**Kick-off: folding spraying and seeding drone**

Contract growers with small, wet or terraced fields can't get a tractor in at the right time. They want one aircraft that sprays in one season and sows in another. We will build a folding four-rotor farm drone that does both jobs, one at a time.

**What it must do**
- Carry 20 kg: 20 litres of liquid, or seed as light as 0.65 kg per litre.
- Hover fully laden for 6 minutes with a fifth of the charge left, and spray the full 20 litres within that time.
- Lift at least 1.5 times its laden weight, for gusts.
- Weigh no more than 55 kg at take-off.
- Leave no more than 50 ml of liquid in the tank when it stands level.

**Handling**
- One person folds it without tools into a space 1.4 m square on a pickup.
- Changing between spraying and sowing needs no tools either.
- Sacks and cans are emptied into it by hand, so the filling mouth is no higher than 1 m.
- Only the landing gear may reach lower than 200 mm above the ground, because of stubble.
- It survives a level landing at three times its laden weight.

**Fits**
Our dealers already charge a 51.8 V, 22 Ah pack: 222 x 131 x 324 mm, 7.2 kg, with a pocket halfway up each side to hold it by. The drone takes it as it is and lets it be swapped in the field.

**Environment**
Dust, fertiliser, spray chemicals and a daily hose-down. Electrics to IP65.

**Business**
1,000 a year, at a middle price: growers compare us with a contractor's bill, not with a toy. We are a farm-equipment maker that moulds plastics and machines light alloys. We don't lay up composites and have no aluminium welders. Assembly is by hand.

The designer's answer:

**What hover asks for**

I expect 28.8 kg empty with pack and spreader, so 48.8 kg laden, or 120 N a rotor. The pack is given, so rotor size decides the flight time. At the 55 kg limit, four 36 inch discs (2.6 m²) need 4.9 kW of ideal power. With 65% for the blades and 85% for the drive that is 172 A, and 80% of 22 Ah lasts 6.1 minutes. Thirty inch discs would give 5.1. I take 36 inches. At 48.8 kg the draw is about 144 A, or 7.3 minutes.

The motors stand on a 1,287 mm square, which leaves 373 mm between neighbouring discs.

**Where 20 kg and a tall pack go**

Seed at 0.65 kg per litre needs 31 litres. A tank slung under a central deck would hide its own mouth and push the deck to nearly 900 mm. So the tank drops through the middle of the airframe, between two rails, and its mouth ends at 951 mm. It holds about 35 litres; a crease in the wall marks 20 for liquid. The pack stands upright behind it. Its 7.2 kg sits 167 mm behind the rotors' centre, against 20 kg of seed about 50 mm ahead of it: 1.2 against 1.0 kg m. Pump and electronics go in front.

The tank's 45 degree shoulders rest on wedge blocks on the rails, and two spring latches hold it down. It is HDPE, rotationally moulded, because at 1,000 a year a simple tool for a large hollow shape beats a blow mould.

**A spine without welding**

A welded frame is out, and carbon plates would have to be bought in, while we mould our own nylon. I use two 6063 box rails, 40 x 30 x 2, with glass-filled nylon frames bolted on front and rear. Beside the tank I count on the rails alone to join the two. For full thrust I allow 230 N a rotor, so each rail carries 230 N x 0.61 m = 140 N m. Even at its cable slot that would be only about 80 MPa, against a yield near 170. Sleeves round the bolts keep their preload off the nylon and locate the frames.

Each arm's root is clamped between frame and cover at two stations 50 mm apart. Full thrust loads the outer one with 230 x 638 / 50 = 2.9 kN plus the thrust itself, 3.2 kN in all, or 1.6 kN a screw. M5 screws at 1.8 N m give about 1.8 kN. Scatter in friction can take a quarter off that, so even a new clamp may open; the torque belongs on the assembly sheet. Nylon creeps, so in time a root could work loose in flight. A lasting grip is therefore missed: the stations must go further apart, and a creep test has to show how far.

**Four arms that must not meet**

The hinges on one side are about 515 mm apart and each arm is 535 mm long, so on upright pivots the folded arms would collide. I lean the pivots 20 degrees. A front arm folds back 120 degrees and its motor rises by about 535 x sin 120° x sin 20° = 158 mm; a rear arm folds forward 115 degrees and its motor sinks about as far. The rear pair folds first.

A pin and clip would be quicker than a screwed sleeve but would rattle. My sleeve runs on an M45 x 2 thread and wedges on a 1 in 8 cone, which takes out the play. It costs ten turns an arm. Disc springs press friction linings in the hinge, so that an unlocked arm doesn't drop; I estimate 4.6 N m or more against the 4.5 needed. Wet or worn, they could drop an arm on someone, so a safe hold is missed: the springs must be stiffer, and a wet test has to show by how much.

The arm itself is a bought carbon tube, 40 x 37. At the end of its inner spigot it sees 230 N x 0.43 m, about 58 MPa.

**Rotors**

Hover takes about 1,580 W a shaft at 3,430 rpm, or 4.4 N m. At 55 kg that becomes 5.0 (4.4 x 55 / 48.8), and a tenth for what I guessed makes 5.5. A direct-drive outrunner of 100 rpm per volt gives 0.095 N m per ampere. With a stator 20 mm long it would be rated for 4.5 N m, too little; 25 mm gives 4.5 x 25 / 20 = 5.6, and 8.5 for seconds at 90 A. The longer stators bring the four motors from 2.9 kg to 3.5. There is no gearing to wash or grease. Two 6001 bearings carry the 12 mm shaft, and its head takes the thrust.

I estimate that a blade pulls 5 kN at 4,500 rpm. A plain nylon eye would carry 38 MPa, and could creep. So each nylon blade is moulded over a 7075 strap with 18 x 2.5 mm beside its eye: 110 MPa, against a yield of 500.

**One flange, two jobs**

A single outlet for both jobs would leave liquid standing on a seed gate. Instead the tank ends in a 184 mm flange, and an over-centre V-band holds either the spreader or a closed spray cap. The unused cap parks under the pump tray on a wing screw.

The cap falls to a sump, where about 3 ml stay below the outlet. Eight 110-015 nozzles pass 4.7 litres a minute at 3 bar; the pump gives 5. They hang in pairs on forks under the motors, on soft silicone sockets that yield to a knock.

In the spreader a servo turns a three-port gate through a 19 to 53 gear pair, which makes about 7 N m from 2.5, less friction. Left open, the gears could nip a finger, so an aluminium ring is screwed down over them. A vaned disc throws the seed at 1,100 rpm. At 0.08 kg/s it needs about 0.08 N m; its motor is rated at 0.6. A thermoformed guard 790 mm across keeps seed out of the rotors, and clears the front discs by 35 mm in plan.

**Standing on stubble**

Two bent 28 x 1.5 tubes form the skids, 550 mm apart. The folded rear nozzles set their height: on legs 75 mm shorter they would hang to about 135 mm, and here they stay at about 210. A landing at three times the weight puts 360 N on each foot. Where the leg curves into the runner, up to 218 mm from the foot, that makes about 100 MPa, against a yield near 275. With the arms open, the spreader disc's screw is the lowest point apart from the skids, 329 mm up.

**How the pieces are made**

Frames, covers, pod bases and spreader are injection moulded, with walls and floors of 2.2 to 3 mm, draft and rounded inside corners. Motor mounts and leg sockets, four of each per machine, are die cast. Roots, hubs and bells are machined, since their fits matter more than their price. Trays are laser cut and bent; the gear cover is only cut.

**Leads and hoses**

The pack plugs into an anti-spark socket on the tail. Two main leads run forward inside the rails to a distribution board in a gasketed nose bay. There each drive has a soldered 100 A fuse, which passes the 90 A of full thrust. Without it, only the pack's 200 A slow fuse would stand between a shorted drive and a fire. Each drive's cores pass its hinge 15 mm from the pivot, so 120 degrees of fold takes 31 mm of lead, which lies in waves in the tube. Hoses run under the arms in clips.

**Assembly and service**

Rails, frames, skids and trays come first, then board, roots and covers. Each motor is built, screwed to its mount, goes on its arm, and is closed by the pod's base. Tank, spreader and pack follow, and propellers go on last. Tank and pack come out by hand.

**Against the brief**
- Payload: met for volume, with 35 litres against 31.
- Take-off mass: likely, but not shown yet. I expect 48.8 kg; a piece-by-piece sum comes nearer 52.7, only 4% inside 55, so the first machine must be weighed.
- Hover: 7.3 minutes calculated, about 6.5 at 52.7 kg, where the motors give 4.8 N m of their rated 5.6; to be tested.
- Thrust: I estimate 1.6 times the weight at 52.7 kg, with the motors at their top speed of 4,500 rpm; to be tested on a stand.
- Spraying time: 4.3 minutes by the nozzles' rating; to be tested.
- Residue: met. About 3 ml lie below the outlet, and even the full sump holds under 30. A 2 mm film on the flat floor round the drain hole adds about 17, still within 50.
- Folded size: met, about 1.17 x 1.2 m.
- Folding and changeover without tools: met.
- Mouth height: met, 951 mm. Ground clearance: met, 329 mm with the arms open and about 210 mm folded.
- Hard landing: the legs' stress is fine, about 100 MPa; to be drop tested.
- Pack: 222 x 131 mm in a well of 223 x 132, held by two hand latches. Half a millimetre a side may not cover the tolerances, so dealers' packs must be measured and the well widened to suit.
- IP65: to be tested. The nose is sealed; pods and tail may get wet inside, so their units are potted or lacquered.
- Dust, fertiliser and spray chemicals: not shown. The motors are open through their bells' vents, so a coating for windings and steel rings must be specified; lenses and brass inserts need a soak test.
- Price: not costed; parts, tools and assembly must be priced before release.

The weak spots are mine. Full thrust can draw up to 360 A through the pack's 200 A slow fuse, so it can last only seconds. If that blows, the drone falls. So the flight controller, which reads the pack's current, must add up the time spent above 200 A and cut back to 190 A at half of what the fuse's curve allows. It doesn't do so yet. At 52.7 kg, 190 A still lifts 1.1 times the weight. A blown drive fuse means a new board, and pulling the battery plug is the only isolator. The spreader has no agitator for seed that bridges; a flow trial with the lightest seed must settle whether it gets one. Shallow cells in the frames hold a little wash water, so they need weep holes.

Still missing from the model that follows, and all holding up its release:
- In flight: root clamps with their stations further apart, and the limit on the pack's current.
- On the ground: stiffer hinge springs, the motors' coating, and weep holes for the frames' shallow cells.

design.py (build123d, millimetres) builds the pieces and their assembly, and ends with product, the parts list, where each made piece names the folder of its shop programs. Its other words: bodies: what moves as one, the first standing still; joins: how the copies of a body hold; joints: a tree, each at 0 in the pose drawn; stops: copies that meet at the end of a range; couples: gears, screws, belts and cables; cables: drawn only; order: each copy with the way it comes from, and how far; show: about six seconds of the product at work; bends: pressed aside as the other moves; in_place: wound, tied or threaded where it sits; carries: the load of its use; yearly: how many are made in a year; spec: the ratings, loads, sizes and flows of such a product; drives: what moves each axis; tools: tool points with their payload; balances: it walks, flies, swims or balances; tolerances: datums, sizes and fits that matter, by piece. Part 1 of 4:

FILE: design.py
"""Folding quadcopter that sprays and sows: 20 kg payload, 36 inch rotors. The nose points to +y."""
import functools
import math

from build123d import *


# Skeleton
ARM_Z, MOTOR_PITCH, MOTOR_CENTRE = 653, 1287, -33
FRONT_MOTOR, FRONT_SWEEP, FRONT_FOLD = (MOTOR_PITCH / 2, MOTOR_CENTRE + MOTOR_PITCH / 2), 47, 120
REAR_MOTOR, REAR_SWEEP, REAR_FOLD = (MOTOR_PITCH / 2, MOTOR_CENTRE - MOTOR_PITCH / 2), 43, 115
ARM_LENGTH, ARM_D, ARM_BORE = 535, 40, 37
PIVOT_SLANT = 20  # the rear arms fold first and sink, the front arms rise over them
ROTOR_ANGLES = (-32, 172, 38, 80)  # front right, front left, rear left, rear right
FORK_ANGLES = (6, -6, -15, 15)

# Rails, and what is bolted through them
RAIL_X, RAIL_W, RAIL_H, RAIL_WALL, RAIL_HALF = 140, 40, 30, 2, 320
WALL, FLOOR, DRAFT = 2.6, 3, 1
WALL_FILLET, RIB_FILLET = 1.3, 0.8  # inside corners of the mouldings: between walls, and along ribs and bosses
FRAME_DEPTH, CAP_DEPTH, CLAMP_GAP = 36, 31.2, 0.8  # the gap stays open, so that the screws squeeze the arms' roots
RAIL_TOP = ARM_Z - FRAME_DEPTH
RAIL_BOTTOM = RAIL_TOP - RAIL_H
LEG_Y, BOLT_OFFSET = 270, 13
SOCKET_HOLES = [(x, y) for y in (-26, 40) for x in (-BOLT_OFFSET, BOLT_OFFSET)]
INNER_X = RAIL_X - BOLT_OFFSET
LATCH_FEET, LATCH_BASE, LATCH_DROP, LATCH_D, LATCH_REACH, LATCH_STROKE = (-16, 16), 4, 14, 8, 23, 13  # spring bolts under the rails lock tank and battery in
BATTERY_LATCH_Y = -188
PUMP_TRAY_BOLTS, BATTERY_TRAY_BOLTS = (134, 192), [BATTERY_LATCH_Y + y for y in LATCH_FEET]
FRONT_LEG_BOLTS, REAR_LEG_BOLTS = ([(RAIL_X + x, end * (LEG_Y + y)) for x, y in SOCKET_HOLES] for end in (1, -1))
FRONT_BOLTS = FRONT_LEG_BOLTS + [(INNER_X, y) for y in PUMP_TRAY_BOLTS]
REAR_BOLTS = REAR_LEG_BOLTS + [(INNER_X, y) for y in BATTERY_TRAY_BOLTS]
SEAT_BOLTS = [(INNER_X, y) for y in LATCH_FEET]
RAIL_BOLTS = FRONT_BOLTS + REAR_BOLTS + SEAT_BOLTS
CRUSH_D, CRUSH_HOLE = 6, 6.2  # a sleeve round each bolt takes its preload off the box and the nylon, and dowels the frames
FRONT_DUCT, REAR_DUCT, DUCT_L, DUCT_W = 276, -140, 54, 16  # the leads run inside the rails

# Frames and nose cover
BODY_HALF, CORNER_R = 164, 8
FRONT_EDGE, BULKHEAD, NOSE = 100, 224, [(BODY_HALF, 385), (112, 478), (50, 496)]
REAR_EDGE, TAIL = -108, -322
WELL_W, WELL_L, BATTERY_Y = 223, 132, -200
EAR_END, EAR_HALF = -90, 38  # along the arm from its pivot
CLAMP_STATIONS, CLAMP_Y, SADDLE_RIB = (-153, -103), 27, 3.8
CLAMP_SCREWS = [(x, y) for x in CLAMP_STATIONS for y in (-CLAMP_Y, CLAMP_Y)]
INSERT_D, INSERT_L, INSERT_FLANGE, INSERT_FLANGE_T = 7, 13, 13, 1.2  # set from below, so that the screws pull them onto their flanges
LOCATOR_X = -127
LUG_OUT, LUG_ROOT, LUG_T = 6, 26, 3.4
LUG_WAYS = [(side * (BODY_HALF + LUG_OUT), y, 90 - 90 * side) for side in (-1, 1) for y in (248, 366)] + [(0, NOSE[-1][1] + LUG_OUT, 90)]  # x, y, heading
COVER_LUGS = [lug[:2] for lug in LUG_WAYS]
COVER_SLOT = (5, 3.6)  # M3, ISO 273 coarse; the slots point at the lugs' centre, so that cover and frame may shrink differently
LUG_CENTRE = sum(y for _, y in COVER_LUGS) / len(COVER_LUGS)
COVER_ROWS = [(0, 1, 1, 0), (26, 0.97, 0.97, 1), (62, 0.80, 0.84, 4), (80, 0.60, 0.70, 12), (85, 0.36, 0.52, 34)]  # z, share of width, of length, set-back
SEAL_T, SEAL_GAP, SEAL_W = 3, 2, 3.5  # closed-cell EPDM foam, squeezed by a third
LEAD_NOTCH_X, LEAD_NOTCH_W, LEAD_DROP = 80, 20, 10
BEAM_DRAINS, WEEP_D = [(x, y) for x in (20, 60, 100) for y in (115, 207)], 4  # let out what runs in at the bridge's edges and through the roots
GROMMETS, GROMMET_D = [(-20, 243), (20, 243), (20, 400)], 14
CAMERA_Y, CAMERA_SCREW_X = 440, 12
HEIGHT_RADAR_X, VENT_AT, ACCESS_D = 60, (-20, 400), 6
TAIL_LIP_W, TAIL_LIP = 110, 6
LENS_W, LENS_H, LENS_POST_X, LENS_FILLET = 124, 24, 50, 1
INLET_Y, INLET_W, INLET_L, INLET_SCREW_X = -285, 46, 20, 30

# Skids
SKID_D, SKID_WALL, SKID_R, SKID_X, SKID_LEAN = 28, 1.5, 110, 275, 35
FOOT_D, FOOT_L, FOOT_Y = 64, 70, 352
SOCKET_L, SOCKET_FLANGE, SKID_END, SKID_BOLT, SOCKET_BORE = 62, 6, 14, 44, 28.25
SKID_SPLAY = math.degrees(math.atan2(SKID_X - RAIL_X, RAIL_BOTTOM - FOOT_D / 2))
SKID_HEIGHT = math.hypot(SKID_X - RAIL_X, RAIL_BOTTOM - FOOT_D / 2)
LEG_LENGTH = (SKID_HEIGHT - SKID_R * (1 + math.sin(math.radians(SKID_LEAN)))) / math.cos(math.radians(SKID_LEAN))
RUNNER_HALF = LEG_Y + LEG_LENGTH * math.sin(math.radians(SKID_LEAN)) - SKID_R * math.cos(math.radians(SKID_LEAN))

# Trays: from y, to y, flange from y, to y, depth under the rails
TRAY_T, TRAY_R, TRAY_HALF = 1.5, 2, 114
EDGE_BREAK = 0.3  # brushed on both sides of the sheet
BATTERY_TRAY = (-264, -136, -232, -136, 179)
PUMP_TRAY = (124, 320, 124, 232, 152)
BATTERY_SLOTS = [(x, BATTERY_Y + y) for x in (-66, 0, 66) for y in (-38, 0, 38)]
TRAY_SLOT, TRAY_LIP_W, TRAY_LIP_H, TRAY_LIP_Y = (50, 18), 180, 16, 66.2
BATTERY_WALL_SLOTS = [(BATTERY_Y + y, 90, 100, 14) for y in (-42, -14, 14, 42)] + [(BATTERY_LATCH_Y, TRAY_T + LATCH_DROP, 11, 10)]  # y, depth under the rails, height, width
PAD_W, PAD_L, PAD_T, PAD_GAP, PAD_X, PAD_Z = 18, 80, 4, 3, 100, 18
PUMP_AT, METER_AT, RADAR_AT = (0, 215), (-64, 222), (0, 308)
PUMP_FEET, METER_FEET, RADAR_FEET = [(x, y) for x in (32, 72) for y in (-32, 32)], [(-24, 0), (24, 0)], [(-52, 0), (52, 0)]
TRAY_HOLES = [(at[0] + x, at[1] + y) for at, feet in ((PUMP_AT, PUMP_FEET), (METER_AT, METER_FEET), (RADAR_AT, RADAR_FEET)) for x, y in feet]
HOSE_NOTCH_X, HOSE_NOTCH, PARK_AT = 44, (56, 30), (70, 274)
HOSE_PORT, PLUG_PORT, HOSE_PORT_D = (160, 40), (142, 100), 14.5  # y, depth under the rails
BATTERY_W, BATTERY_L, BATTERY_H = 222, 131, 324

# Tank rows: z, half width, rear y, front y, bulge of front and rear (none: a circle), corner radius
# Full, the tank takes 20 kg of seed; liquid is filled to the creased belt, which marks 20 litres and shows the level through the wall
TANK_Z, TANK_WALL = 445, 2.5
FLANGE_R, FLANGE_T, FLANGE_GRIP, FLANGE_RISE, DRAIN_D = 92, 11, 7, 1.8, 141  # a V-band holds the spreader or the spray cap on this flange
SUMP_ROWS = [(z, r, -r, r, 0, r) for z, r in ((0, FLANGE_R - 3), (3, FLANGE_R), (FLANGE_T, FLANGE_R), (FLANGE_T + FLANGE_RISE, FLANGE_R - FLANGE_GRIP), (26, FLANGE_R - FLANGE_GRIP))]
LEDGE_PLAY = 1.5  # under the latches' bolts, so that they also shoot home over a tank that stands high on its wedges
LEDGE_Z = RAIL_BOTTOM - LATCH_DROP - LATCH_D / 2 - LEDGE_PLAY - TANK_Z  # the latches reach over a ledge in each side
LEDGE = [(LEDGE_Z + z, half) for z, half in ((-3.3, 115), (-0.3, 112), (0, 103), (1, 102), (10 + LEDGE_PLAY, 102), (26 + LEDGE_PLAY, 115))]
WAIST_ROWS = [(z, half, -106.5, 98.5, 4, 26) for z, half in ((86, 115), *LEDGE, (200, 115))]
BELLY_ROWS = [(244, 159, -106.5, 98.5, 6, 30), (280, 194, -116, 146, 18, 42), (344, 210, -128, 176, 26, 48), (356, 210, -128, 176, 26, 48)]
CROWN_ROWS = [(425, 201, -120, 167, 24, 48), (470, 187, -108, 154, 22, 46)]
MOUTH_HALF, MOUTH_REAR, MOUTH_FRONT, MOUTH_BULGE, MOUTH_R, BEAD_Z = 168, -91, 136, 18, 41, 486  # the bead's underside is level
NECK_ROWS = [(z, MOUTH_HALF + out, MOUTH_REAR - out, MOUTH_FRONT + out, MOUTH_BULGE, MOUTH_R + out)
             for z, out in ((480, -9), (BEAD_Z - 1, -9), (BEAD_Z, -8), (BEAD_Z + 0.2, -1.8), (BEAD_Z + 3, 1), (503, 0), (506, -3))]
TANK_ROWS = [*SUMP_ROWS, *WAIST_ROWS, *BELLY_ROWS, *CROWN_ROWS, *NECK_ROWS]
SHOULDER, MOUTH_RIM = WAIST_ROWS[-1][:2], 16
LID_WALL, LID_SKIRT, LID_PLAY = 2.6, 19, 1.8
LID_SEAL, LID_SEAL_GAP, LID_SEAL_INSET = 5, 3.4, 5
CATCH_W, CATCH_T, CATCH_INSET, CATCH_RISE, CATCH_PIN, CATCH_LUG = 36, 2, 9, 4.5, 3, 4
CATCH_REACH, CATCH_OVER, CATCH_SWING = 5.2, 0.8, 204
HANDLE_Y, HANDLE_SPAN, HANDLE_H, HANDLE_R, HANDLE_D = 30, 104, 44, 26, 12
BLOCK_L, BLOCK_H, BLOCK_WALL = 130, 58, 2.2

# Fold, along the arm from its pivot
PIVOT_Y, PIVOT_HOLE = 12, 6.1
ROOT_START, HEAD_START, SLEEVE_START, ROOT_END = -165, -30, 12, 28
HEAD_D, THREAD_PITCH, ROOT_BORE, ROOT_WAY, SEAT_Z = 48, 2, 32, 16, 17
SLOT_W, SLOT_R, STOP_Y = 22, 5, -14
TONGUE_D, TONGUE_T, TONGUE_WAY, KNUCKLE_R, KNUCKLE_END, HEEL_X = 42, 21.8, 14, 9, 215, 8
COLLAR_D, COLLAR_START, COLLAR_END, SPIGOT_END, SPIGOT_BORE = 45, 32, 56, 108, 32
SLEEVE_D, SLEEVE_END, SLEEVE_TRAVEL, DRAG_X = 53, 48, 20, 35
SEAT_TAPER, TAKE_UP = 1 / 8, 2  # the sleeve wedges on a cone of the root's head, with room to follow wear
THREAD_ALLOWANCE = 0.14  # off the pitch diameter of each M45 thread; anodising gives 0.05 back on each
LINING_D, LINING_T, SPRING_STACK = 14, 1, 5.75
LINING_Z = SLOT_W / 2 - LINING_T
CORE_D, CORE_Y, CORE_Z = 5, 3, 2.6  # a drive's two cores pass the pivot side by side, three diameters from its axis
CROSS_BOLT_X = SLEEVE_END + SLEEVE_TRAVEL + 3.5
TUBE_L = 435
ANTENNA_X, ANTENNA_EAR, ANTENNA_SEAT, ANTENNA_STUD, BUSH_D = -52, 30, 38, 16, 4.5
HOSE_CLIPS, HOSE_DROP = (130, 390), 27

# Pod and motor, from the arm's axis
POD_R, POD_WALL, DECK_Z, DECK_T, POD_GAP = 55, 2.2, 46, 3, 0.7
NECK_X, NECK_HALF, POD_FLANGE = -100, 23, 36
POD_SCREWS = [(x, y) for x in (-94, -56) for y in (-29.5, 29.5)]
POD_LOCATOR_X, NECK_TOP = -78, 43
BASE_KNEE, BASE_DEPTH, BASE_FOOT = 38, 68, 31
BASE_NECK, BASE_BOSS = 32, 9  # the base's half of the tube clamp, and the boss round each of its screws
BASE_CORES = [(-48.8, y) for y in (-30.8, 30.8)]  # hollow the corners between bosses and cup
POD_DRAINS = [(POD_LOCATOR_X, 0), (0, -29.5), (0, 29.5)]  # beside the stalk's root, and under the tube's spare hole
PIP_X, PIP_D, PIP_L = 47.5, 2.4, 6.2  # a pip inside the beacon's lens takes the gate, clear of the bond line
MOTOR_PCD, WINDING_R, PHASE_R, PHASE_ANGLES, PHASE_BUSH_D = 60, 39.5, 40.5, (-14, 0, 14), 7.5
ESC_SCREWS, ESC_BOSS, ESC_EAR, ESC_BLOCK = [(0, -42), (0, 42)], 4, 3, (-27, -11)
BULLET_D, BULLET_PIN, BULLET_L, SUPPLY_Z = 5.5, 7, 14, 4
PILOT_D, CARRIER_D, POST_D = 34, 70, 40
BEARING_D, BEARING_W, SHAFT_D = 28, 8, 12  # 6001-2RS C3
LOWER_BEARING, UPPER_BEARING = 44, 76
STATOR_D, STATOR_Z, STATOR_H = 96, 55, 25
BELL_D, RING_BORE, RING_Z, BELL_Z, BELL_T, HUB_Z = 104, 101, 48, 87, 3, 96
VENT_PCD, VENT_D, VENTS = 72, 16, 8
STATOR_PRESS, RING_PRESS, CONTACT_GRIP = 0.08, 0.09, 0.04
STATOR_LAND = 8  # the stator grips only the foot of the post, away from the upper bearing's seat
BLADE_X, HUB_HALF, HUB_T, ROOT_T, ROOT_R, ROOT_L, PLATE_T = 39, 14, 8, 5.5, 18, 18, 3
BLADE_PIN, EYE_D, BLADE_WASHER_T, WAVE_H, WAVE_T, PLATE_BORE = 8, 12, 1, 1.5, 0.6, 12
WAVE_BORE, WAVE_D = 13, 27
HUB_H = HUB_T + ROOT_T + 2 * BLADE_WASHER_T + WAVE_H
BLADE_BUSH, BLADE_SWING = (BLADE_PIN + 0.1, EYE_D - 0.1, HUB_H - HUB_T), 91  # bore, outside, length; degrees each way
HUB_SCREWS = [(x, y) for x in (-13, 13) for y in (-8, 8)]
STRAP_W, STRAP_L, STRAP_T, STRAP_KEY, STRAP_PILOT, STRAP_PILOT_X = 30, 62, 2.5, 5, 3, 18  # moulded into each blade's root
GATE_FLAT, BLADE_NOSE = 0.5 - ROOT_R, 0.4
STRAP_KEYS = [(x, y) for x in (14, 22, 30, 38) for y in (-7, 7)]
# Blade rows for 36 x 10 inches: x from the pivot, leading edge, trailing edge, thickness, land at the edges, degrees
BLADE_ROWS = [(52, 20, -28, ROOT_T, ROOT_T, 0), (76, 23, -35, 5.4, 3, 8.9), (102, 26, -42, 5.3, 1.4, 14.8), (134, 28, -47, 5.1, 1.1, 13.5), (200, 26, -43, 4.3, 1, 9.8),
              (280, 21, -35, 3.5, 1, 7.3), (350, 16, -28, 2.8, 1, 6), (400, 10, -21, 2.3, 1, 5.3), (418, 1, -15, 1.8, 1, 5.1)]

# Stalk and fork
STALK_D, STALK_WALL, STALK_L, STALK_SCREW = 20, 2, 124, 12
STALK_FLANGE, STALK_PCD = 4, 42
SPRUE_RELIEF_D, SPRUE_RELIEF = 8, 1  # room in the stalk's root for the stub of the pod base's sprue
STALK_TOP = BASE_DEPTH + STALK_FLANGE
FORK_Z, FORK_HALF, FORK_D, FORK_R, FORK_DROP, FORK_SEAT = -208, 158, 12, 26, 44, 6
FORK_BODY_D, FORK_TOP, FORK_BOTTOM, FORK_WAY = 30, 36, -24, 8
FORK_SOCKET = -FORK_Z - STALK_TOP - STALK_L

# Spreader, from the underside of its housing
HOUSING_R, HOUSING_H, POST_R, POST_H, POST_CAP = 122, 18, 77, 34, 2.5
THROAT_Z, THROAT_R, THROAT_TOP, THROAT_FILLET, SPREADER_TURN = 2 * FLOOR + 0.3, 57, 48, 1.2, 30
SPREADER_Z = TANK_Z - THROAT_TOP - SEAL_GAP
PORT_IN, PORT_OUT, PORT_ANGLE, GATE_TURN, GATE_HUB = 21, 56, 50, 60, 30
MODULE, GATE_TEETH, PINION_TEETH = 2.5, 53, 19
PINION_X = MODULE * (GATE_TEETH + PINION_TEETH) / 2
SERVO_EARS, SERVO_POST, LEAD_HOLE, HORN_PCD = (-14, 34), 11, (50, 58), 14  # standard servo: ears 48 x 10, disc horn with four M3
DISC_D, DISC_Z, DISC_MOTOR_SCREW = 186, -64, 8
GUARD_R, GUARD_T, GUARD_FALL, GUARD_SCREW_R, GUARD_HOLE = 395, 1.5, 34, 102, 86
GEAR_COVER_BORE, LEAD_WINDOW, LEAD_WINDOW_D = 129, (56.5, 63.5), 21  # the leads rise through the window at a slant

# Spray cap, from its flange: it closes the tank for liquid, and is parked under the pump tray while the spreader is on
CAP_FALL, SUMP_W, SUMP_WALL, SUMP_DEPTH, OUTLET_Z, PARK_BOSS = 10, 44, 4, 33.5, -24, 6

# Electronics
BOARD_Y, BOARD_W, BOARD_L, BOARD_T, BOARD_POST = 320, 190, 110, 2, 11
BOARD_Z = RAIL_TOP + FLOOR + BOARD_POST
STACK_HOLES = [(x, y) for x in (-55, 55) for y in (-45, 45)]
DRIVE_SOCKETS = [(80, -38, 0), (-80, -38, 0), (-80, 8, -90), (80, 8, 90)]  # x, y, turn
DRIVE_FUSES = [(48, -20), (-48, -20), (-48, 12), (48, 12)]
DRIVE_PIN_D, DRIVE_PIN_PITCH, SERVICE_PIN_D, SERVICE_PIN_PITCH = 5, 10.9, 1.8, 5  # XT90 and XT30
SERVICE_SOCKETS = [(-24, -46), (24, -46), (-12, 46), (12, 46)]  # pump, spreader, power module, bus hub
TERMINALS, TERMINAL_W, TERMINAL_H, TERMINAL_PIN_D = [(80, 40), (-80, 40)], 20, 10, 1.45
TERMINAL_PINS = [(2.54 * i, 2.54 * j) for i in range(-3, 4) for j in range(-3, 4)]
LOWER_STANDOFF, UPPER_STANDOFF, DECK_PLATE, DECK_PLATE_T = 40, 25, (126, 116), 2
MAIN_LEAD_Z = -11
# Cased units: width, length, height, and the keyed sockets in their walls
CONTROLLER_CASE = (72, 48, 18, {"front right": (36, -15), "front left": (-36, -15), "rear left": (-36, -5), "rear right": (36, -5),
                                "battery": (-36, 5), "position": (36, 5), "supply": (-36, 15), "radio": (36, 15), "hub": (0, -24)})
HUB_CASE = (92, 36, 16, {"meter": (-30, -18), "pump": (-15, -18), "controller": (0, -18), "disc": (12, -18), "servo": (24, -18), "level": (36, -18),
                         "lamp": (46, -10), "radar": (46, 0), "height radar": (46, 10), "supply": (-46, 0)})
POWER_CASE = (44, 38, 16, {"supply": (22, 0), "controller": (-8, 19)})
RADIO_CASE = (44, 34, 14, {"rear left": (22, 8.5), "camera": (22, 0), "rear right": (22, -8.5), "controller": (-8, -17)})
RECEIVER_CASE = (70, 46, 14, {"rear left": (-35, 0), "rear right": (35, 0), "controller": (35, -12)})
LAMP_BOARD, LAMP_LEAD_X = (112, 18, 1.6), 38
VOLTS = 51.8


def polar(r, degrees):
    return r * math.cos(math.radians(degrees)), r * math.sin(math.radians(degrees))


def circle_of(r, count, start=0):
    return [polar(r, start + 360 * k / count) for k in range(count)]


def both_sides(points):
    """The points of the right side, then their mirror images in reverse order."""
    return [*points, *((-x, y) for x, y in reversed(points))]


def arm_place(motor, heading):
    x, y = polar(ARM_LENGTH, heading)
    return Pos(motor[0] - x, motor[1] - y, ARM_Z) * Rot(0, 0, heading)


HEADINGS = (90 - FRONT_SWEEP, 90 + FRONT_SWEEP, 270 - REAR_SWEEP, 270 + REAR_SWEEP)
MOTORS = both_sides([FRONT_MOTOR]) + both_sides([REAR_MOTOR])[::-1]
ARMS = [arm_place(motor, heading) for motor, heading in zip(MOTORS, HEADINGS)]


def at(place, x=0, y=0, z=0):
    return list((place * Pos(x, y, z)).position)


def way(place, x=0, y=0, z=0):
    return list((place * Pos(x, y, z)).position - place.position)


def in_plan(arm, x, y):
    return tuple(at(arm, x, y)[:2])


FRONT_EAR = [(153, FRONT_EDGE), in_plan(ARMS[0], EAR_END, -EAR_HALF), (BODY_HALF, 209)]
REAR_PLAN = both_sides([(BODY_HALF, TAIL), (BODY_HALF, -282), in_plan(ARMS[3], EAR_END, -EAR_HALF), in_plan(ARMS[3], EAR_END, EAR_HALF), (164, REAR_EDGE)])
COVER_PLAN = both_sides([(BODY_HALF, BULKHEAD), *NOSE])


# ---------------------------------------------------------------- sketches and features that pieces share

def outline(points, radius=0, inset=0, plane=Plane.XY):
    with BuildSketch(plane) as sketch:
        Polygon(*points, align=None)
        if radius:
            fillet(sketch.vertices(), radius)
        if inset:
            offset(amount=-inset)
    return sketch.sketch


def pads(centres, w, l, radius=0, plane=Plane.XY):
    with BuildSketch(plane) as sketch:
        with Locations(*centres):
            RectangleRounded(w, l, radius) if radius else Rectangle(w, l)
    return sketch.sketch


def discs(centres, d, plane=Plane.XY):
    with BuildSketch(plane) as sketch:
        with Locations(*centres):
            Circle(d / 2)
    return sketch.sketch


def slots(centres, length, width, angle=0, plane=Plane.XY):
    with BuildSketch(plane) as sketch:
        with Locations(*centres):
            SlotOverall(length, width, rotation=angle)
    return sketch.sketch


def level(z):
    return Plane.XY.offset(z)


def rounds(d, start, end, centres=((0, 0),), plane=Plane.XY, mode=Mode.ADD):
    """Cylinders that stand on a plane."""
    extrude(discs(centres, d, plane.offset(start)), end - start, mode=mode)


def holes(d, start, end, centres=((0, 0),), plane=Plane.XY):
    rounds(d, start, end, centres, plane, Mode.SUBTRACT)


def cones(d_start, d_end, start, end, centres=((0, 0),), mode=Mode.ADD):
    """Upright bosses or cored holes with their draft."""
    with Locations(*[(x, y, (start + end) / 2) for x, y in centres]):
        Cone(d_start / 2, d_end / 2, end - start, mode=mode)


def block(w, l, start, end, centres=((0, 0),), radius=0, taper=0, mode=Mode.ADD):
    extrude(pads(centres, w, l, radius, level(start)), end - start, taper=taper, mode=mode)


def spun(profile, mode=Mode.ADD):
    """A profile of (radius, z) revolved about Z."""
    revolve(outline(profile, plane=Plane.XZ), Axis.Z, mode=mode)


def spun_along_x(profile, mode=Mode.ADD):
    """A profile of (radius, x) revolved about X."""
    revolve(outline([(x, -r) for r, x in profile]), Axis.X, mode=mode)


def ribs(lines, tip, root, thickness=1.5):
    """Drafted ribs along lines of the plan, from the height of their tip to that of their root."""
    grow, walls = abs(root - tip) * math.tan(math.radians(0.6)), []
    section = [(-thickness / 2, tip), (thickness / 2, tip), (thickness / 2 + grow, root), (-thickness / 2 - grow, root)]
    for a, b in lines:
        run = Vector(b) - Vector(a)
        plane = Plane(Vector(a), x_dir=Vector(0, 0, 1).cross(run), z_dir=run)
        walls.append(extrude(outline(section, plane=plane), run.length, dir=run.normalized(), mode=Mode.PRIVATE))
    add(walls)


def sharp_edges(piece, sense=1):
    """The edges along which two faces meet at an angle: outside ones, or with a sense of -1 inside ones."""
    normals, edges = {}, ShapeList()
    for face in piece.faces():
        for edge in face.edges():
            normal = face.normal_at(edge @ 0.5)
            if sense * normal.cross(normals.setdefault(edge, normal)).dot(edge % 0.5) > 0.2:
                edges.append(edge)
    return edges


def inside_corners(piece):
    return sharp_edges(piece, -1)


def grid(xs, ys, half, y0, y1):
    return [((x, y0), (x, y1)) for x in xs] + [((-half, y), (half, y)) for y in ys]


# ---------------------------------------------------------------- body

def shell(plan, depth, bulkhead=False, well=False):
    """Floor and walls; the bulkhead follows the nose cover's gasket."""
    room = outline(plan, CORNER_R, WALL)
    rooms = [room & pads([(0, 0)], 4 * BODY_HALF, 2 * BULKHEAD), outline(COVER_PLAN, CORNER_R, WALL)] if bulkhead else [room]
    with BuildPart() as part:
        extrude(outline(plan, CORNER_R), depth, taper=DRAFT)
        fillet(part.edges().group_by(Axis.Z)[-1], 4)
        for room in rooms:
            extrude(room, depth - FLOOR, taper=DRAFT, mode=Mode.SUBTRACT)
        if well:
            battery_well(depth)
        fillet(inside_corners(part.part), WALL_FILLET)
    return part.part


def frame_half(plan, depth, arms, rib_sets, **walls):
    """Half of a frame, open at z = 0: ribs, and for each root two double saddles between four bosses."""
    with BuildPart() as part:
        for lines, height, thickness in rib_sets:
            ribs(lines, depth - FLOOR - height, depth - 2, thickness)
        for arm, inward in arms:
            lines = [((LOCATOR_X, 1 - EAR_HALF), (LOCATOR_X, EAR_HALF - 1)), ((CLAMP_STATIONS[0] - 4, inward * (EAR_HALF - 1.5)), (EAR_END + 3, inward * (EAR_HALF - 1.5)))]
            for x in CLAMP_STATIONS:
                for side in (-1, 1):
                    lines += [((x + side * SADDLE_RIB, -CLAMP_Y), (x + side * SADDLE_RIB, CLAMP_Y)), ((x, side * CLAMP_Y), (x, side * (EAR_HALF - 1)))]
            ribs([(in_plan(arm, *a), in_plan(arm, *b)) for a, b in lines], 0, depth - 2, 2.4)
            cones(11.2, 12, 0, depth - 2, [in_plan(arm, *p) for p in CLAMP_SCREWS])
        extrude(outline(plan, CORNER_R, WALL / 2), depth, taper=DRAFT, mode=Mode.INTERSECT)
        add(shell(plan, depth, **walls))
    return part.part


def saddles(arms, axis_z=0):
    for arm, _ in arms:
        holes(ARM_D, ROOT_START, EAR_END + 5, plane=Plane((*in_plan(arm, 0, 0), axis_z), x_dir=(0, 0, -1), z_dir=way(arm, 1)))


def on_arms(arms, points):
    return [in_plan(arm, *p) for arm, _ in arms for p in points]


def lower_features(part, arms, bolts, duct):
    fillet(inside_corners(part.part), RIB_FILLET)
    saddles(arms)
    screws = on_arms(arms, CLAMP_SCREWS)
    cones(INSERT_D + 0.5, INSERT_D, 0, FRAME_DEPTH - INSERT_L, screws, Mode.SUBTRACT)
    holes(INSERT_D, FRAME_DEPTH - INSERT_L, FRAME_DEPTH, screws)
    holes(INSERT_FLANGE + 0.4, FRAME_DEPTH - INSERT_FLANGE_T, FRAME_DEPTH, screws)
    holes(CRUSH_HOLE, FRAME_DEPTH - FLOOR, FRAME_DEPTH, both_sides(bolts))
    extrude(slots(both_sides([(RAIL_X, duct)]), DUCT_L, DUCT_W, 90, level(FRAME_DEPTH)), -FLOOR, mode=Mode.SUBTRACT)


def upper_features(part, arms):
    locators = on_arms(arms, [(LOCATOR_X, 0)])
    cones(8.6, 9, 16, CAP_DEPTH - 2, locators)
    fillet(inside_corners(part.part), RIB_FILLET)
    saddles(arms, -CLAMP_GAP)
    cones(6.1, 5.5, 0, CAP_DEPTH, on_arms(arms, CLAMP_SCREWS), Mode.SUBTRACT)
    cones(4.8, 4.5, 16, CAP_DEPTH, locators, Mode.SUBTRACT)


def battery_well(depth):
    """A wall round the battery that widens toward the outside."""
    for grow, mode in ((2 * WALL, Mode.ADD), (0, Mode.SUBTRACT)):
        flare = 2 * depth * math.tan(math.radians(DRAFT))
        loft([pads([(0, BATTERY_Y)], WELL_W + grow + f, WELL_L + grow + f, 6 + (grow + f) / 2, level(z)) for z, f in ((0, 0), (depth, flare))], ruled=True, mode=mode)


FRONT_ARMS, REAR_ARMS = [(ARMS[0], 1), (ARMS[1], -1)], [(ARMS[2], 1), (ARMS[3], -1)]
RIB_XS = (-80, -40, 0, 40, 80)
BEAM_RIBS = grid(RIB_XS, (130, 160, 190), 108, FRONT_EDGE, BULKHEAD + 1)
WELL_REAR, WELL_FRONT = (BATTERY_Y + end * (WELL_L + WALL) / 2 for end in (-1, 1))
WELL_RIBS = grid(RIB_XS, (), 0, WELL_FRONT, REAR_EDGE)


def cover_lugs(height):
    """Tabs that widen into the wall."""
    root = -LUG_OUT - 1.8
    with BuildSketch() as lug:
        Polygon((root, -LUG_ROOT / 2), (6, -6), (6, 6), (root, LUG_ROOT / 2), align=None)
        fillet(lug.vertices().group_by(Axis.X)[-1], 4)
    for x, y, heading in LUG_WAYS:
        extrude(Pos(x, y) * Rot(0, 0, heading) * lug.sketch, height, taper=DRAFT)


def make_front_frame():
    floor = FRAME_DEPTH - FLOOR
    bay = grid(RIB_XS, (260, 300), 118, BULKHEAD + 1, NOSE[-1][1]) + grid((), (340, 380, 420, 460), BODY_HALF, 0, 0)
    posts = [(x, BOARD_Y + y) for x, y in STACK_HOLES]
    with BuildPart() as part:
        add(frame_half(both_sides(FRONT_EAR + NOSE), FRAME_DEPTH, FRONT_ARMS, [(BEAM_RIBS, 12, 1.5), (bay, 6, 1.5)], bulkhead=True))
        cones(7.6, 8, floor - BOARD_POST, floor, posts)
        cover_lugs(4.4)
        lower_features(part, FRONT_ARMS, FRONT_BOLTS, FRONT_DUCT)
        holes(4, floor - BOARD_POST, floor - 2, posts)
        cones(7.4, 7.6, -SEAL_GAP, 0, COVER_LUGS)
        holes(4, -SEAL_GAP, 6, COVER_LUGS)
        extrude(slots(both_sides([(LEAD_NOTCH_X, 0)]), 2 * LEAD_DROP + LEAD_NOTCH_W, LEAD_NOTCH_W, 90, Plane.XZ.offset(1 - BULKHEAD)), -5, mode=Mode.SUBTRACT)
        holes(WEEP_D, floor, FRAME_DEPTH, both_sides(BEAM_DRAINS))
        holes(GROMMET_D, floor, FRAME_DEPTH, [(-x, y) for x, y in (*GROMMETS, VENT_AT)])
        holes(3.4, floor, FRAME_DEPTH, [(side * CAMERA_SCREW_X - x, CAMERA_Y) for x in (0, HEIGHT_RADAR_X) for side in (-1, 1)])
    return part.part


def make_front_bridge():
    with BuildPart() as part:
        add(frame_half(both_sides(FRONT_EAR + [(BODY_HALF, BULKHEAD - 1)]), CAP_DEPTH, FRONT_ARMS, [(BEAM_RIBS, 16, 1.5)]))
        upper_features(part, FRONT_ARMS)
    return part.part


def make_rear_frame():
    with BuildPart() as part:
        add(frame_half(REAR_PLAN, FRAME_DEPTH, REAR_ARMS, [(WELL_RIBS, 24, 1.5), (grid(RIB_XS, (), 0, TAIL, WELL_REAR), 6, 1.5)], well=True))
        extrude(outline(both_sides([(TAIL_LIP_W / 2 - TAIL_LIP, TAIL - TAIL_LIP), (TAIL_LIP_W / 2, TAIL + 1)])), WALL, taper=DRAFT)
        lower_features(part, REAR_ARMS, REAR_BOLTS, REAR_DUCT)
    return part.part


def make_rear_cover():
    screws = both_sides([(INLET_SCREW_X, INLET_Y)])
    with BuildPart() as part:
        add(frame_half(REAR_PLAN, CAP_DEPTH, REAR_ARMS, [(WELL_RIBS, 20, 1.5), (grid(RIB_XS[::4], (), 0, TAIL, WELL_REAR), 8, 1.5)], well=True))
        cones(6, 6.3, CAP_DEPTH - 9, CAP_DEPTH - 2, screws)
        upper_features(part, REAR_ARMS)
        extrude(lens_outline(0, Plane.XZ.offset(1 - TAIL)), -6, mode=Mode.SUBTRACT)
        block(INLET_W + 0.4, INLET_L + 0.4, CAP_DEPTH - FLOOR, CAP_DEPTH, [(0, INLET_Y)], 4, mode=Mode.SUBTRACT)
        holes(2.4, CAP_DEPTH - 9, CAP_DEPTH, screws)
        holes(ACCESS_D, CAP_DEPTH - FLOOR, CAP_DEPTH, both_sides(REAR_LEG_BOLTS))  # a key reaches the skids' bolts
    return part.part


def lens_outline(inset, plane):
    return outline(both_sides([(LENS_W / 2 - inset, inset), (LENS_W / 2 - 3 - inset, LENS_H - inset)]), plane=plane)


def make_tail_lens():
    """Looks along +Z; its two posts carry the lamp board."""
    posts = both_sides([(LENS_POST_X, LENS_H / 2)])
    with BuildPart() as part:
        extrude(lens_outline(0, level(-3)), 3)
        loft([lens_outline(0, Plane.XY), lens_outline(2, level(4))], ruled=True)
        loft([lens_outline(2, level(-3)), lens_outline(3.2, level(2))], ruled=True, mode=Mode.SUBTRACT)
        fillet(inside_corners(part.part), LENS_FILLET)
        cones(5.8, 6.2, -8, 2.5, posts)
        fillet(inside_corners(part.part), LENS_FILLET / 2)
        cones(2.5, 2.3, -8, 1, posts, Mode.SUBTRACT)
    return part.part


def make_lamp_board():
    with BuildPart() as part:
        block(*LAMP_BOARD[:2], 0, LAMP_BOARD[2])
        holes(3.2, 0, LAMP_BOARD[2], both_sides([(LENS_POST_X, 0)]))
    return part.part


def canopy(wall=0):
    """The nose cover's outer body, or the room under it."""
    rows = []
    for k, (z, wide, long, back) in enumerate(COVER_ROWS):
        plan = [(x * wide, BULKHEAD + back + (y - BULKHEAD) * long) for x, y in COVER_PLAN]
        steep = math.radians(80 * k / (len(COVER_ROWS) - 1))
        rows.append(outline(plan, CORNER_R, wall * math.cos(steep), level(z - wall * math.sin(steep))))
    return loft(rows, mode=Mode.PRIVATE)


def make_nose_cover():
    with BuildPart() as part:
        add(canopy())
        cover_lugs(LUG_T)
        add(canopy(2.2), mode=Mode.SUBTRACT)
        for x, y in COVER_LUGS:
            extrude(slots([(x, y)], *COVER_SLOT, math.degrees(math.atan2(y - LUG_CENTRE, x))), LUG_T, mode=Mode.SUBTRACT)
    return part.part


def make_nose_gasket():
    with BuildPart() as part:
        extrude(outline(COVER_PLAN, CORNER_R), SEAL_T)
        extrude(outline(COVER_PLAN, CORNER_R, SEAL_W), SEAL_T, mode=Mode.SUBTRACT)
    return part.part


def make_duct_seal():
    """Shuts the bay off from a rail, round the thin leads, a drive's two cores and a main lead."""
    with BuildPart() as part:
        extrude(slots([(0, 0)], DUCT_L + 7, DUCT_W + 7, 90), 1.5, both=True)
        extrude(slots([(2, -5)], 2 * CORE_Z + 6, 6), 2, both=True, mode=Mode.SUBTRACT)
        for d, centre in ((8, (0, -19.6)), (8.5, (0.3, 18.6))):
            holes(d, -2, 2, [centre])
    return part.part


def make_lead_seal():
    """Closes the bulkhead's notch round the leads of a front arm."""
    with BuildPart() as part:
        rounds(LEAD_NOTCH_W, 0, 3)
        block(LEAD_NOTCH_W, LEAD_DROP, 0, 3, [(0, LEAD_DROP / 2)])
        holes(13, 0, 3)
    return part.part


def rail_holes(side):
    return [(side * (x - RAIL_X), y) for x, y in RAIL_BOLTS]


def make_right_rail():
    with BuildPart() as part:
        extrude(pads([(0, 0)], RAIL_W, RAIL_H, plane=Plane.XZ), RAIL_HALF, both=True)
        extrude(pads([(0, 0)], RAIL_W - 2 * RAIL_WALL, RAIL_H - 2 * RAIL_WALL, plane=Plane.XZ), RAIL_HALF, both=True, mode=Mode.SUBTRACT)
        holes(4.5, -RAIL_H, RAIL_H, rail_holes(1) + [(0, REAR_DUCT)])  # the last drains the rail
        holes(CRUSH_HOLE, 0, RAIL_H, rail_holes(1))
        extrude(slots([(0, FRONT_DUCT), (0, REAR_DUCT)], DUCT_L, DUCT_W, 90), RAIL_H, mode=Mode.SUBTRACT)
    return part.part


def mirrored(piece, plane):
    with BuildPart() as part:
        mirror(piece, plane)
    return part.part


def make_left_rail():
    return mirrored(make_right_rail(), Plane.YZ)


def wedge(inset=0):
    z, half = SHOULDER
    x, foot = half - RAIL_X, TANK_Z + z - RAIL_TOP - inset * math.sqrt(2)
    with BuildPart() as part:
        block(RAIL_W + 6 - 2 * inset, BLOCK_L - 2 * inset, 0, BLOCK_H - inset, [(-1, 0)], 5 - inset, DRAFT)
        extrude(outline([(x, foot), (x + 40, foot + 40), (x, foot + 40)], plane=Plane.XZ), BLOCK_L, both=True, mode=Mode.SUBTRACT)
        fillet(part.faces().filter_by(lambda face: face.normal_at().Z > 0.5).edges(), WALL_FILLET + BLOCK_WALL - inset)
    return part.part


def make_tank_block():
    """A hollow wedge on the rail; the tank's 45 degree shoulder lies on its smooth face."""
    posts = [(-BOLT_OFFSET, y) for y in LATCH_FEET]
    with BuildPart() as part:
        ribs(grid((), (-40, 0, 40), RAIL_W, 0, 0), 0, BLOCK_H)
        cones(9.6, 10.8, 0, BLOCK_H, posts)
        add(wedge(1), mode=Mode.INTERSECT)
        add(wedge() - wedge(BLOCK_WALL))
        fillet(inside_corners(part.part), RIB_FILLET)
        holes(CRUSH_HOLE, 0, FLOOR, posts)
        holes(5, FLOOR, FLOOR + 8, posts)
        cones(5, 4.5, FLOOR + 8, 34.5, posts, Mode.SUBTRACT)
    return part.part


def tray(y0, y1, flange0, flange1, depth):
    """A hat section that hangs under both rails."""
    edge, outer = RAIL_X + RAIL_W / 2, TRAY_HALF + TRAY_T
    corners = both_sides([(outer, -depth), (outer, -TRAY_T), (edge, -TRAY_T), (edge, 0), (TRAY_HALF, 0), (TRAY_HALF, TRAY_T - depth)])
    with BuildPart() as part:
        with BuildSketch(Plane.XZ.offset(-y1)) as section:
            Polygon(*corners, align=None)
            for heights, radius in (((0, -depth), TRAY_R + TRAY_T), ((-TRAY_T, TRAY_T - depth), TRAY_R)):
                fillet([v for v in section.vertices() if abs(v.X) < outer + 0.1 and round(v.Y, 3) in heights], radius)
        extrude(amount=y1 - y0)
        for a, b in ((y0, flange0), (flange1, y1)):
            if b > a:
                block(2 * edge, b - a, -10, 0, [(0, (a + b) / 2)], mode=Mode.SUBTRACT)
    return part.part


def break_cut_edges(sheet):
    chamfer([edge for edge in sharp_edges(sheet) if abs(edge.length - TRAY_T) > 0.01], EDGE_BREAK)


def make_battery_tray():
    """Its lips hold the pack's foot fore and aft."""
    floor, start, outer = -BATTERY_TRAY[-1], BATTERY_TRAY[1] - BATTERY_Y, TRAY_LIP_Y + TRAY_T
    with BuildPart() as part:
        add(tray(*BATTERY_TRAY))
        with BuildSketch(Plane((0, BATTERY_Y, floor), x_dir=(0, 1, 0), z_dir=(1, 0, 0))) as lip:
            Polygon((start, 0), (outer, 0), (outer, TRAY_LIP_H), (TRAY_LIP_Y, TRAY_LIP_H), (TRAY_LIP_Y, TRAY_T), (start, TRAY_T), align=None)
            for corner, radius in (((outer, 0), TRAY_R + TRAY_T), ((TRAY_LIP_Y, TRAY_T), TRAY_R)):
                fillet(lip.vertices().sort_by_distance(corner)[0], radius)
            mirror(about=Plane.YZ)
        extrude(amount=TRAY_LIP_W / 2, both=True)
        extrude(slots(BATTERY_SLOTS, *TRAY_SLOT), floor, mode=Mode.SUBTRACT)
        for y, under, height, width in BATTERY_WALL_SLOTS:
            extrude(slots([(y, -under)], height, width, 90, Plane.YZ), RAIL_X, both=True, mode=Mode.SUBTRACT)
        break_cut_edges(part.part)
        holes(4.5, -TRAY_T, 0, both_sides([(INNER_X, y) for y in BATTERY_TRAY_BOLTS]))
    return part.part


def make_battery_pad():
    """Two press the pack up against its latches, two steady its sides."""
    with BuildPart() as part:
        block(PAD_W, PAD_L, 0, PAD_T, radius=3)
    return part.part


def make_pump_tray():
    depth = PUMP_TRAY[-1]
    with BuildPart() as part:
        add(tray(*PUMP_TRAY))
        holes(4.5, -depth, TRAY_T - depth, TRAY_HOLES)
        block(HOSE_NOTCH[0], 2 * HOSE_NOTCH[1], -depth, TRAY_T - depth, [(HOSE_NOTCH_X, PUMP_TRAY[0])], 10, mode=Mode.SUBTRACT)
        break_cut_edges(part.part)
        holes(5.5, -depth, TRAY_T - depth, [PARK_AT])
        holes(HOSE_PORT_D, 0, RAIL_X, [(PLUG_PORT[0], -PLUG_PORT[1])], Plane.YZ)
        holes(HOSE_PORT_D, -RAIL_X, RAIL_X, [(HOSE_PORT[0], -HOSE_PORT[1])], Plane.YZ)
        holes(4.5, -TRAY_T, 0, both_sides([(INNER_X, y) for y in PUMP_TRAY_BOLTS]))
    return part.part


# ---------------------------------------------------------------- landing gear

def leg_axis(side, end):
    """From the top of a leg: Z down the tube, X square to the skid's plane."""
    down, out = polar(1, SKID_SPLAY)
    steep, lean = polar(1, SKID_LEAN)
    return Plane((0, 0, 0), x_dir=(side * down, 0, out), z_dir=(side * out * steep, end * lean, -down * steep)).location


SOCKET_SEAT = Plane(leg_axis(1, 1).inverse())


def leg_socket_moulding():
    rail = SOCKET_SEAT
    centre = [(0, (SOCKET_HOLES[0][1] + SOCKET_HOLES[-1][1]) / 2)]
    under = Plane(Pos(0, 0, -SOCKET_FLANGE / rail.z_dir.Z) * rail.location)
    with BuildPart() as part:
        cones(36.4, 34.6, -20, SOCKET_L)
        split(bisect_by=rail, keep=Keep.BOTTOM)
        loft([pads(centre, 44, 82, 5, rail), pads(centre, 43.6, 81.6, 4.8, under)], ruled=True)
        cones(SKID_D - 0.1, SKID_D - 1.7, -20, SOCKET_L, mode=Mode.SUBTRACT)
    return part.part


def make_right_leg_socket():
    """For the front right and the rear left leg."""
    with BuildPart() as part:
        add(leg_socket_moulding())
        holes(SOCKET_BORE, -20, SOCKET_L)
        cones(SOCKET_BORE, SOCKET_BORE + 1.2, SOCKET_L - 0.6, SOCKET_L, mode=Mode.SUBTRACT)
        holes(4, -SOCKET_FLANGE, 0, SOCKET_HOLES, SOCKET_SEAT)
        holes(5.2, -20, 20, [(0, SKID_BOLT)], Plane.YZ)
    return part.part


def make_left_leg_socket():
    return mirrored(make_right_leg_socket(), Plane.XZ)


def make_skid():
    """Lies in its own plane: the runner along X, the legs rising toward +Y."""
    bend = Vector(RUNNER_HALF, SKID_R) + Vector(polar(SKID_R, SKID_LEAN))
    end, bolt = (bend + Vector(polar(LEG_LENGTH - back, 90 + SKID_LEAN)) for back in (SKID_END, SKID_BOLT))
    with BuildPart() as part:
        with BuildLine() as path:
            Line(end, bend)
            RadiusArc(bend, (RUNNER_HALF, 0), SKID_R)
            mirror(about=Plane.YZ)
            Line((RUNNER_HALF, 0), (-RUNNER_HALF, 0))
        with BuildSketch(Plane(end, x_dir=polar(1, SKID_LEAN), z_dir=bend - end)):
            Circle(SKID_D / 2)
            Circle(SKID_D / 2 - SKID_WALL, mode=Mode.SUBTRACT)
        sweep(path=path.wire())
        holes(5.2, -SKID_D, SKID_D, both_sides([(bolt.X, bolt.Y)]))
    return part.part


def make_foot():
    """A sleeve with seven cushioning rings."""
    pitch = FOOT_L / 7
    rings = [(r, (k - 3) * pitch + z) for k in range(7) for r, z in ((19, -3.9), (FOOT_D / 2 - 3 * (k in (0, 6)), -3.4), (FOOT_D / 2 - 3 * (k in (0, 6)), 3.4), (19, 3.9))]
    with BuildPart() as part:
        spun([(SKID_D / 2 - 0.2, -FOOT_L / 2), (18, -FOOT_L / 2), *rings, (18, FOOT_L / 2), (SKID_D / 2 - 0.2, FOOT_L / 2)])
    return part.part


# ---------------------------------------------------------------- tank

def round_section(z, radius):
    """In eight arcs, which blend into the sides and corners of the waist."""
    angles = (-32, 32, 50, 130, 148, 212, 230, 310, 328)
    arcs = [Edge.make_circle(radius, level(z), start, end) for start, end in zip(angles, angles[1:])]
    return Face(Wire(arcs))


def tank_section(z, half, rear, front, bulge, radius, grow=0):
    if not bulge:
        return round_section(z, radius)
    with BuildSketch(level(z)) as sketch:
        with BuildLine():
            ThreePointArc((-half, rear + bulge), (0, rear), (half, rear + bulge))
            Line((half, rear + bulge), (half, front - bulge))
            ThreePointArc((half, front - bulge), (0, front), (-half, front - bulge))
            Line((-half, front - bulge), (-half, rear + bulge))
        make_face()
        fillet(sketch.vertices(), radius)
        if grow:
            offset(amount=grow)
    return sketch.sketch


def mouth(z, grow):
    return tank_section(z, MOUTH_HALF, MOUTH_REAR, MOUTH_FRONT, MOUTH_BULGE, MOUTH_R, grow)


def inner_tank_rows():
    """Each row moved in by the wall, square to the faces above and below it."""
    leans = [[math.atan2(abs(b[i]) - abs(a[i]), b[0] - a[0]) for i in (1, 2, 3)] for a, b in zip(TANK_ROWS, TANK_ROWS[1:])]
    leans = [[math.pi / 2] * 3, *leans, [-math.pi / 2] * 3]
    rows = []
    for (z, half, rear, front, bulge, radius), below, above in zip(TANK_ROWS, leans, leans[1:]):
        side, back, fore = (TANK_WALL * math.cos((a + b) / 2) / math.cos((a - b) / 2) for a, b in zip(below, above))
        rise = TANK_WALL * math.sin((below[0] + above[0]) / 2) / math.cos((below[0] - above[0]) / 2)
        rows.append((z + rise, half - side, rear + back, front - fore, bulge * (1 - side / half), radius - side))
    return rows


def tank_body(rows=TANK_ROWS):
    """Flange, funnel, waist, faceted belly, belt, rounded shoulder and neck."""
    sections = [tank_section(*row) for row in rows]
    neck = len(rows) - len(NECK_ROWS)
    crown = neck - len(CROWN_ROWS)
    with BuildPart() as body:
        loft(sections[:crown], ruled=True)
        loft(sections[crown - 1:neck])
        loft(sections[neck - 1:], ruled=True)
    return body.part


def make_tank():
    with BuildPart() as part:
        add(tank_body())
        add(tank_body(inner_tank_rows()), mode=Mode.SUBTRACT)
        extrude(mouth(TANK_ROWS[-1][0], -MOUTH_RIM), -2 * TANK_WALL, mode=Mode.SUBTRACT)
        holes(DRAIN_D, 0, 2 * TANK_WALL)
    return part.part

HANDLE_FEET = [(0, HANDLE_Y + y) for y in (-HANDLE_SPAN / 2, HANDLE_SPAN / 2)]


MOUTH_Y, LID_TOP = (MOUTH_REAR + MOUTH_FRONT) / 2, LID_SKIRT + LID_WALL
CATCHES = [Pos(x, y, 0) * Rot(0, 0, 90 * k) for k, (x, y) in enumerate([(MOUTH_HALF, MOUTH_Y), (0, MOUTH_FRONT), (-MOUTH_HALF, MOUTH_Y), (0, MOUTH_REAR)])]
CATCH_PIVOT = (-CATCH_INSET, LID_TOP + CATCH_RISE)
CATCH_SPAN = CATCH_W + 1 + 2 * CATCH_LUG
LID_OUTER = LID_PLAY + LID_WALL + 0.4


def band(rows):
    """A wall round the mouth; each row is z and the offsets of its inner and its outer face."""
    with BuildPart() as part:
        for k, mode in ((2, Mode.ADD), (1, Mode.SUBTRACT)):
            loft([mouth(row[0], row[k]) for row in rows], ruled=True, mode=mode)
    return part.part


def lid_moulding():
    """From the skirt's edge up. Two ribs grip the gasket; a pair of lugs over it carries each catch."""
    lugs = [(-CATCH_INSET, side * (CATCH_SPAN - CATCH_LUG) / 2) for side in (-1, 1)]
    with BuildPart() as part:
        loft([mouth(z, LID_OUTER - g) for z, g in ((0, 0), (LID_SKIRT, 0.4), (LID_TOP, 1.2))], ruled=True)
        loft([mouth(0, LID_OUTER - LID_WALL), mouth(LID_SKIRT, LID_PLAY)], ruled=True, mode=Mode.SUBTRACT)
        for face in (-LID_SEAL_INSET - 0.1, -LID_SEAL_INSET - LID_SEAL - 1.3):
            add(band([(LID_SKIRT - 2.2, face + 0.1, face + 1.3), (LID_SKIRT, face, face + 1.4)]))
        for place in CATCHES:
            extrude(pads(lugs, 11, CATCH_LUG, 1, Plane(place).offset(LID_TOP)), 2 * CATCH_RISE, taper=DRAFT)
        holes(4.2, LID_SKIRT, LID_TOP, HANDLE_FEET)
        holes(2, LID_SKIRT, LID_TOP, [(0, HANDLE_Y)])  # vent
    return part.part


def make_lid():
    with BuildPart() as part:
        add(lid_moulding())
        for place in CATCHES:
            holes(CATCH_PIN - 0.1, -CATCH_SPAN, CATCH_SPAN, [CATCH_PIVOT], Plane(place * Plane.XZ.location))
    return part.part


def catch_section():
    """Outward from the mouth, and up from the skirt's edge: knuckle, back, finger lip, and hook with its lead-in."""
    top, back, hook = LID_TOP + 0.8, LID_OUTER + 0.4, BEAD_Z + LID_SKIRT - TANK_ROWS[-1][0] - LID_SEAL_GAP + 0.1
    outer, under, nose = back + CATCH_T, hook - CATCH_T, -CATCH_REACH - 1.8
    with BuildSketch() as sketch:
        Polygon((-CATCH_INSET, top), (back, top), (back, hook), (-CATCH_REACH, hook), (nose, hook - 1.2), (nose, under), (back + 1, under),
                (outer + 5, under - 2.6), (outer + 5.8, under - 0.8), (outer, hook - 0.2), (outer, top + CATCH_T), (-CATCH_INSET, top + CATCH_T), align=None)
        fillet(sketch.vertices().sort_by_distance((outer, top + CATCH_T))[0], CATCH_T)
        with Locations(CATCH_PIVOT):
            Circle(CATCH_RISE - 0.7)
    return sketch.sketch


def make_lid_catch():
    """Pivots inboard of its hook: it passes over centre under the tank's bead, the gasket keeps it shut, and opened it lies back on the lid."""
    with BuildPart() as part:
        extrude(catch_section(), CATCH_W / 2, both=True)
        holes(CATCH_PIN + 0.2, -CATCH_W, CATCH_W, [CATCH_PIVOT])
    return part.part


def make_lid_gasket():
    with BuildPart() as part:
        extrude(mouth(0, -LID_SEAL_INSET), LID_SEAL)
        extrude(mouth(0, -LID_SEAL_INSET - LID_SEAL), LID_SEAL, mode=Mode.SUBTRACT)
    return part.part


def make_handle():
    """An arch of bent rod in its own plane, tapped in both feet."""
    half = HANDLE_SPAN / 2
    with BuildPart() as part:
        with BuildLine() as path:
            FilletPolyline((-half, 0), (-half, HANDLE_H), (half, HANDLE_H), (half, 0), radius=HANDLE_R)
        sweep(discs([(-half, 0)], HANDLE_D, Plane.XZ), path.wire())
        for d, depth in ((4, 10), (3.3, 12)):
            holes(d, -depth, 0, both_sides([(half, 0)]), Plane.XZ)
    return part.part


# ---------------------------------------------------------------- spreader

def ports(turn=0, plane=Plane.XY):
    with BuildSketch(plane) as sketch:
        for middle in (60 + turn, 180 + turn, 300 + turn):
            Polygon((0, 0), polar(2 * PORT_OUT, middle - PORT_ANGLE / 2), polar(2 * PORT_OUT, middle + PORT_ANGLE / 2), align=None)
        Circle(PORT_IN, mode=Mode.SUBTRACT)
        Circle(PORT_OUT, mode=Mode.INTERSECT)
    return sketch.sketch


def gear(teeth, angles):
    """The root circle with an involute tooth at each angle: 20 degrees, 0.15 of backlash."""
    pitch = MODULE * teeth / 2
    base, root, tip = pitch * math.cos(math.radians(20)), pitch - 1.25 * MODULE, pitch + MODULE

    def half_angle(r):
        involute = [math.tan(a) - a for a in (math.radians(20), math.acos(min(base / r, 1)))]
        return math.degrees((math.pi * MODULE / 2 - 0.15) / (2 * pitch) + involute[0] - involute[1])

    with BuildSketch() as tooth:
        with BuildLine():
            flanks = [[polar(r, side * half_angle(r)) for r in (root - 0.2, pitch, tip)] for side in (-1, 1)]
            for flank in flanks:
                ThreePointArc(*flank)
            for k in (0, 2):
                Line(flanks[0][k], flanks[1][k])
        make_face()
    with BuildSketch() as sketch:
        Circle(root)
        add([tooth.sketch.rotate(Axis.Z, angle) for angle in angles])
    return sketch.sketch


def flatted(d, flat, z=0):
    """A round section with one flat."""
    with BuildSketch(level(z)) as sketch:
        Circle(d / 2)
        with Locations((flat + d / 2, 0)):
            Rectangle(d, d, mode=Mode.SUBTRACT)
    return sketch.sketch


SPREADER_POSTS = circle_of(POST_R, 6, 30)
GUARD_SCREWS = circle_of(GUARD_SCREW_R, 4, 45)
SERVO_HOLES = [(x, y) for x in (-5, 5) for y in SERVO_EARS]
SERVO_SCREWS, HORN_SCREWS = [(PINION_X + x, y) for x, y in SERVO_HOLES], circle_of(HORN_PCD / 2, 4)
OUTLET, PROBE = (Plane((*polar(SUMP_W / 2, angle), OUTLET_Z), x_dir=polar(1, angle + 90), z_dir=polar(1, angle)) for angle in (90, 180))


def make_spreader_housing():
    with BuildPart() as part:
        spun([(0, 0), (HOUSING_R - 1, 0), (HOUSING_R, HOUSING_H), (HOUSING_R - 2.2, HOUSING_H), (HOUSING_R - 3.2, FLOOR), (0, FLOOR)])
        fillet(inside_corners(part.part), WALL_FILLET)
        fillet(part.edges().group_by(Axis.Z)[0], WALL_FILLET + WALL)
        cones(14.4, 13, FLOOR, POST_H, SPREADER_POSTS)
        cones(6, 6.4, -SERVO_POST, 0, SERVO_SCREWS)
        cones(6.6, 6, FLOOR, HOUSING_H, GUARD_SCREWS)  # the guard is screwed on from below, the gear cover from above
        fillet(inside_corners(part.part), RIB_FILLET)
        cones(9.8, 8.4, 0, POST_H - POST_CAP, SPREADER_POSTS, Mode.SUBTRACT)
        holes(4.5, 0, POST_H, SPREADER_POSTS)
        rounds(GATE_HUB - 0.3, FLOOR, 5.8)
        holes(GATE_HUB - 5, FLOOR, 6)
        holes(3.4, 0, FLOOR, circle_of(DISC_MOTOR_SCREW, 3))
        extrude(ports(), FLOOR, mode=Mode.SUBTRACT)
        holes(21, 0, FLOOR, [(PINION_X, 0)])
        holes(14, 0, FLOOR, [LEAD_HOLE])
        cones(2.5, 2.3, -SERVO_POST, -1, SERVO_SCREWS, Mode.SUBTRACT)
        holes(2.4, 0, HOUSING_H, GUARD_SCREWS)
    return part.part


LIP_R = DRAIN_D / 2 - 0.5


def ferrule(z):
    """The rim that throat and spray cap share, from outside to inside: a tapered flange, and a lip that ends flush with the tank's floor."""
    under, lip = z - 2.4, z + SEAL_GAP + TANK_WALL
    return [(LIP_R, under - FLANGE_RISE), (FLANGE_R - FLANGE_GRIP, under - FLANGE_RISE), (FLANGE_R, under), (FLANGE_R, z), (LIP_R, z), (LIP_R - 0.6, lip), (LIP_R - 1.6, lip), (LIP_R - 2.4, z - 1.4)]


def make_throat():
    """The spreader's funnel, for dry seed only: three ports in its floor, 0.3 above the gate."""
    with BuildPart() as part:
        spun([(0, THROAT_Z), (THROAT_R + 2, THROAT_Z), *ferrule(THROAT_TOP), (THROAT_R, THROAT_Z + FLOOR), (0, THROAT_Z + FLOOR)])
        fillet(inside_corners(part.part).sort_by(Axis.Z)[:2], THROAT_FILLET)
        cones(9.4, 9.8, POST_H, THROAT_TOP - 2, SPREADER_POSTS)
        fillet(inside_corners(part.part), RIB_FILLET)
        extrude(ports(plane=level(THROAT_Z)), FLOOR, mode=Mode.SUBTRACT)
        holes(5, POST_H, POST_H + 8, SPREADER_POSTS)
        cones(4.6, 4.4, POST_H + 8, THROAT_TOP - FLOOR, SPREADER_POSTS, Mode.SUBTRACT)
    return part.part
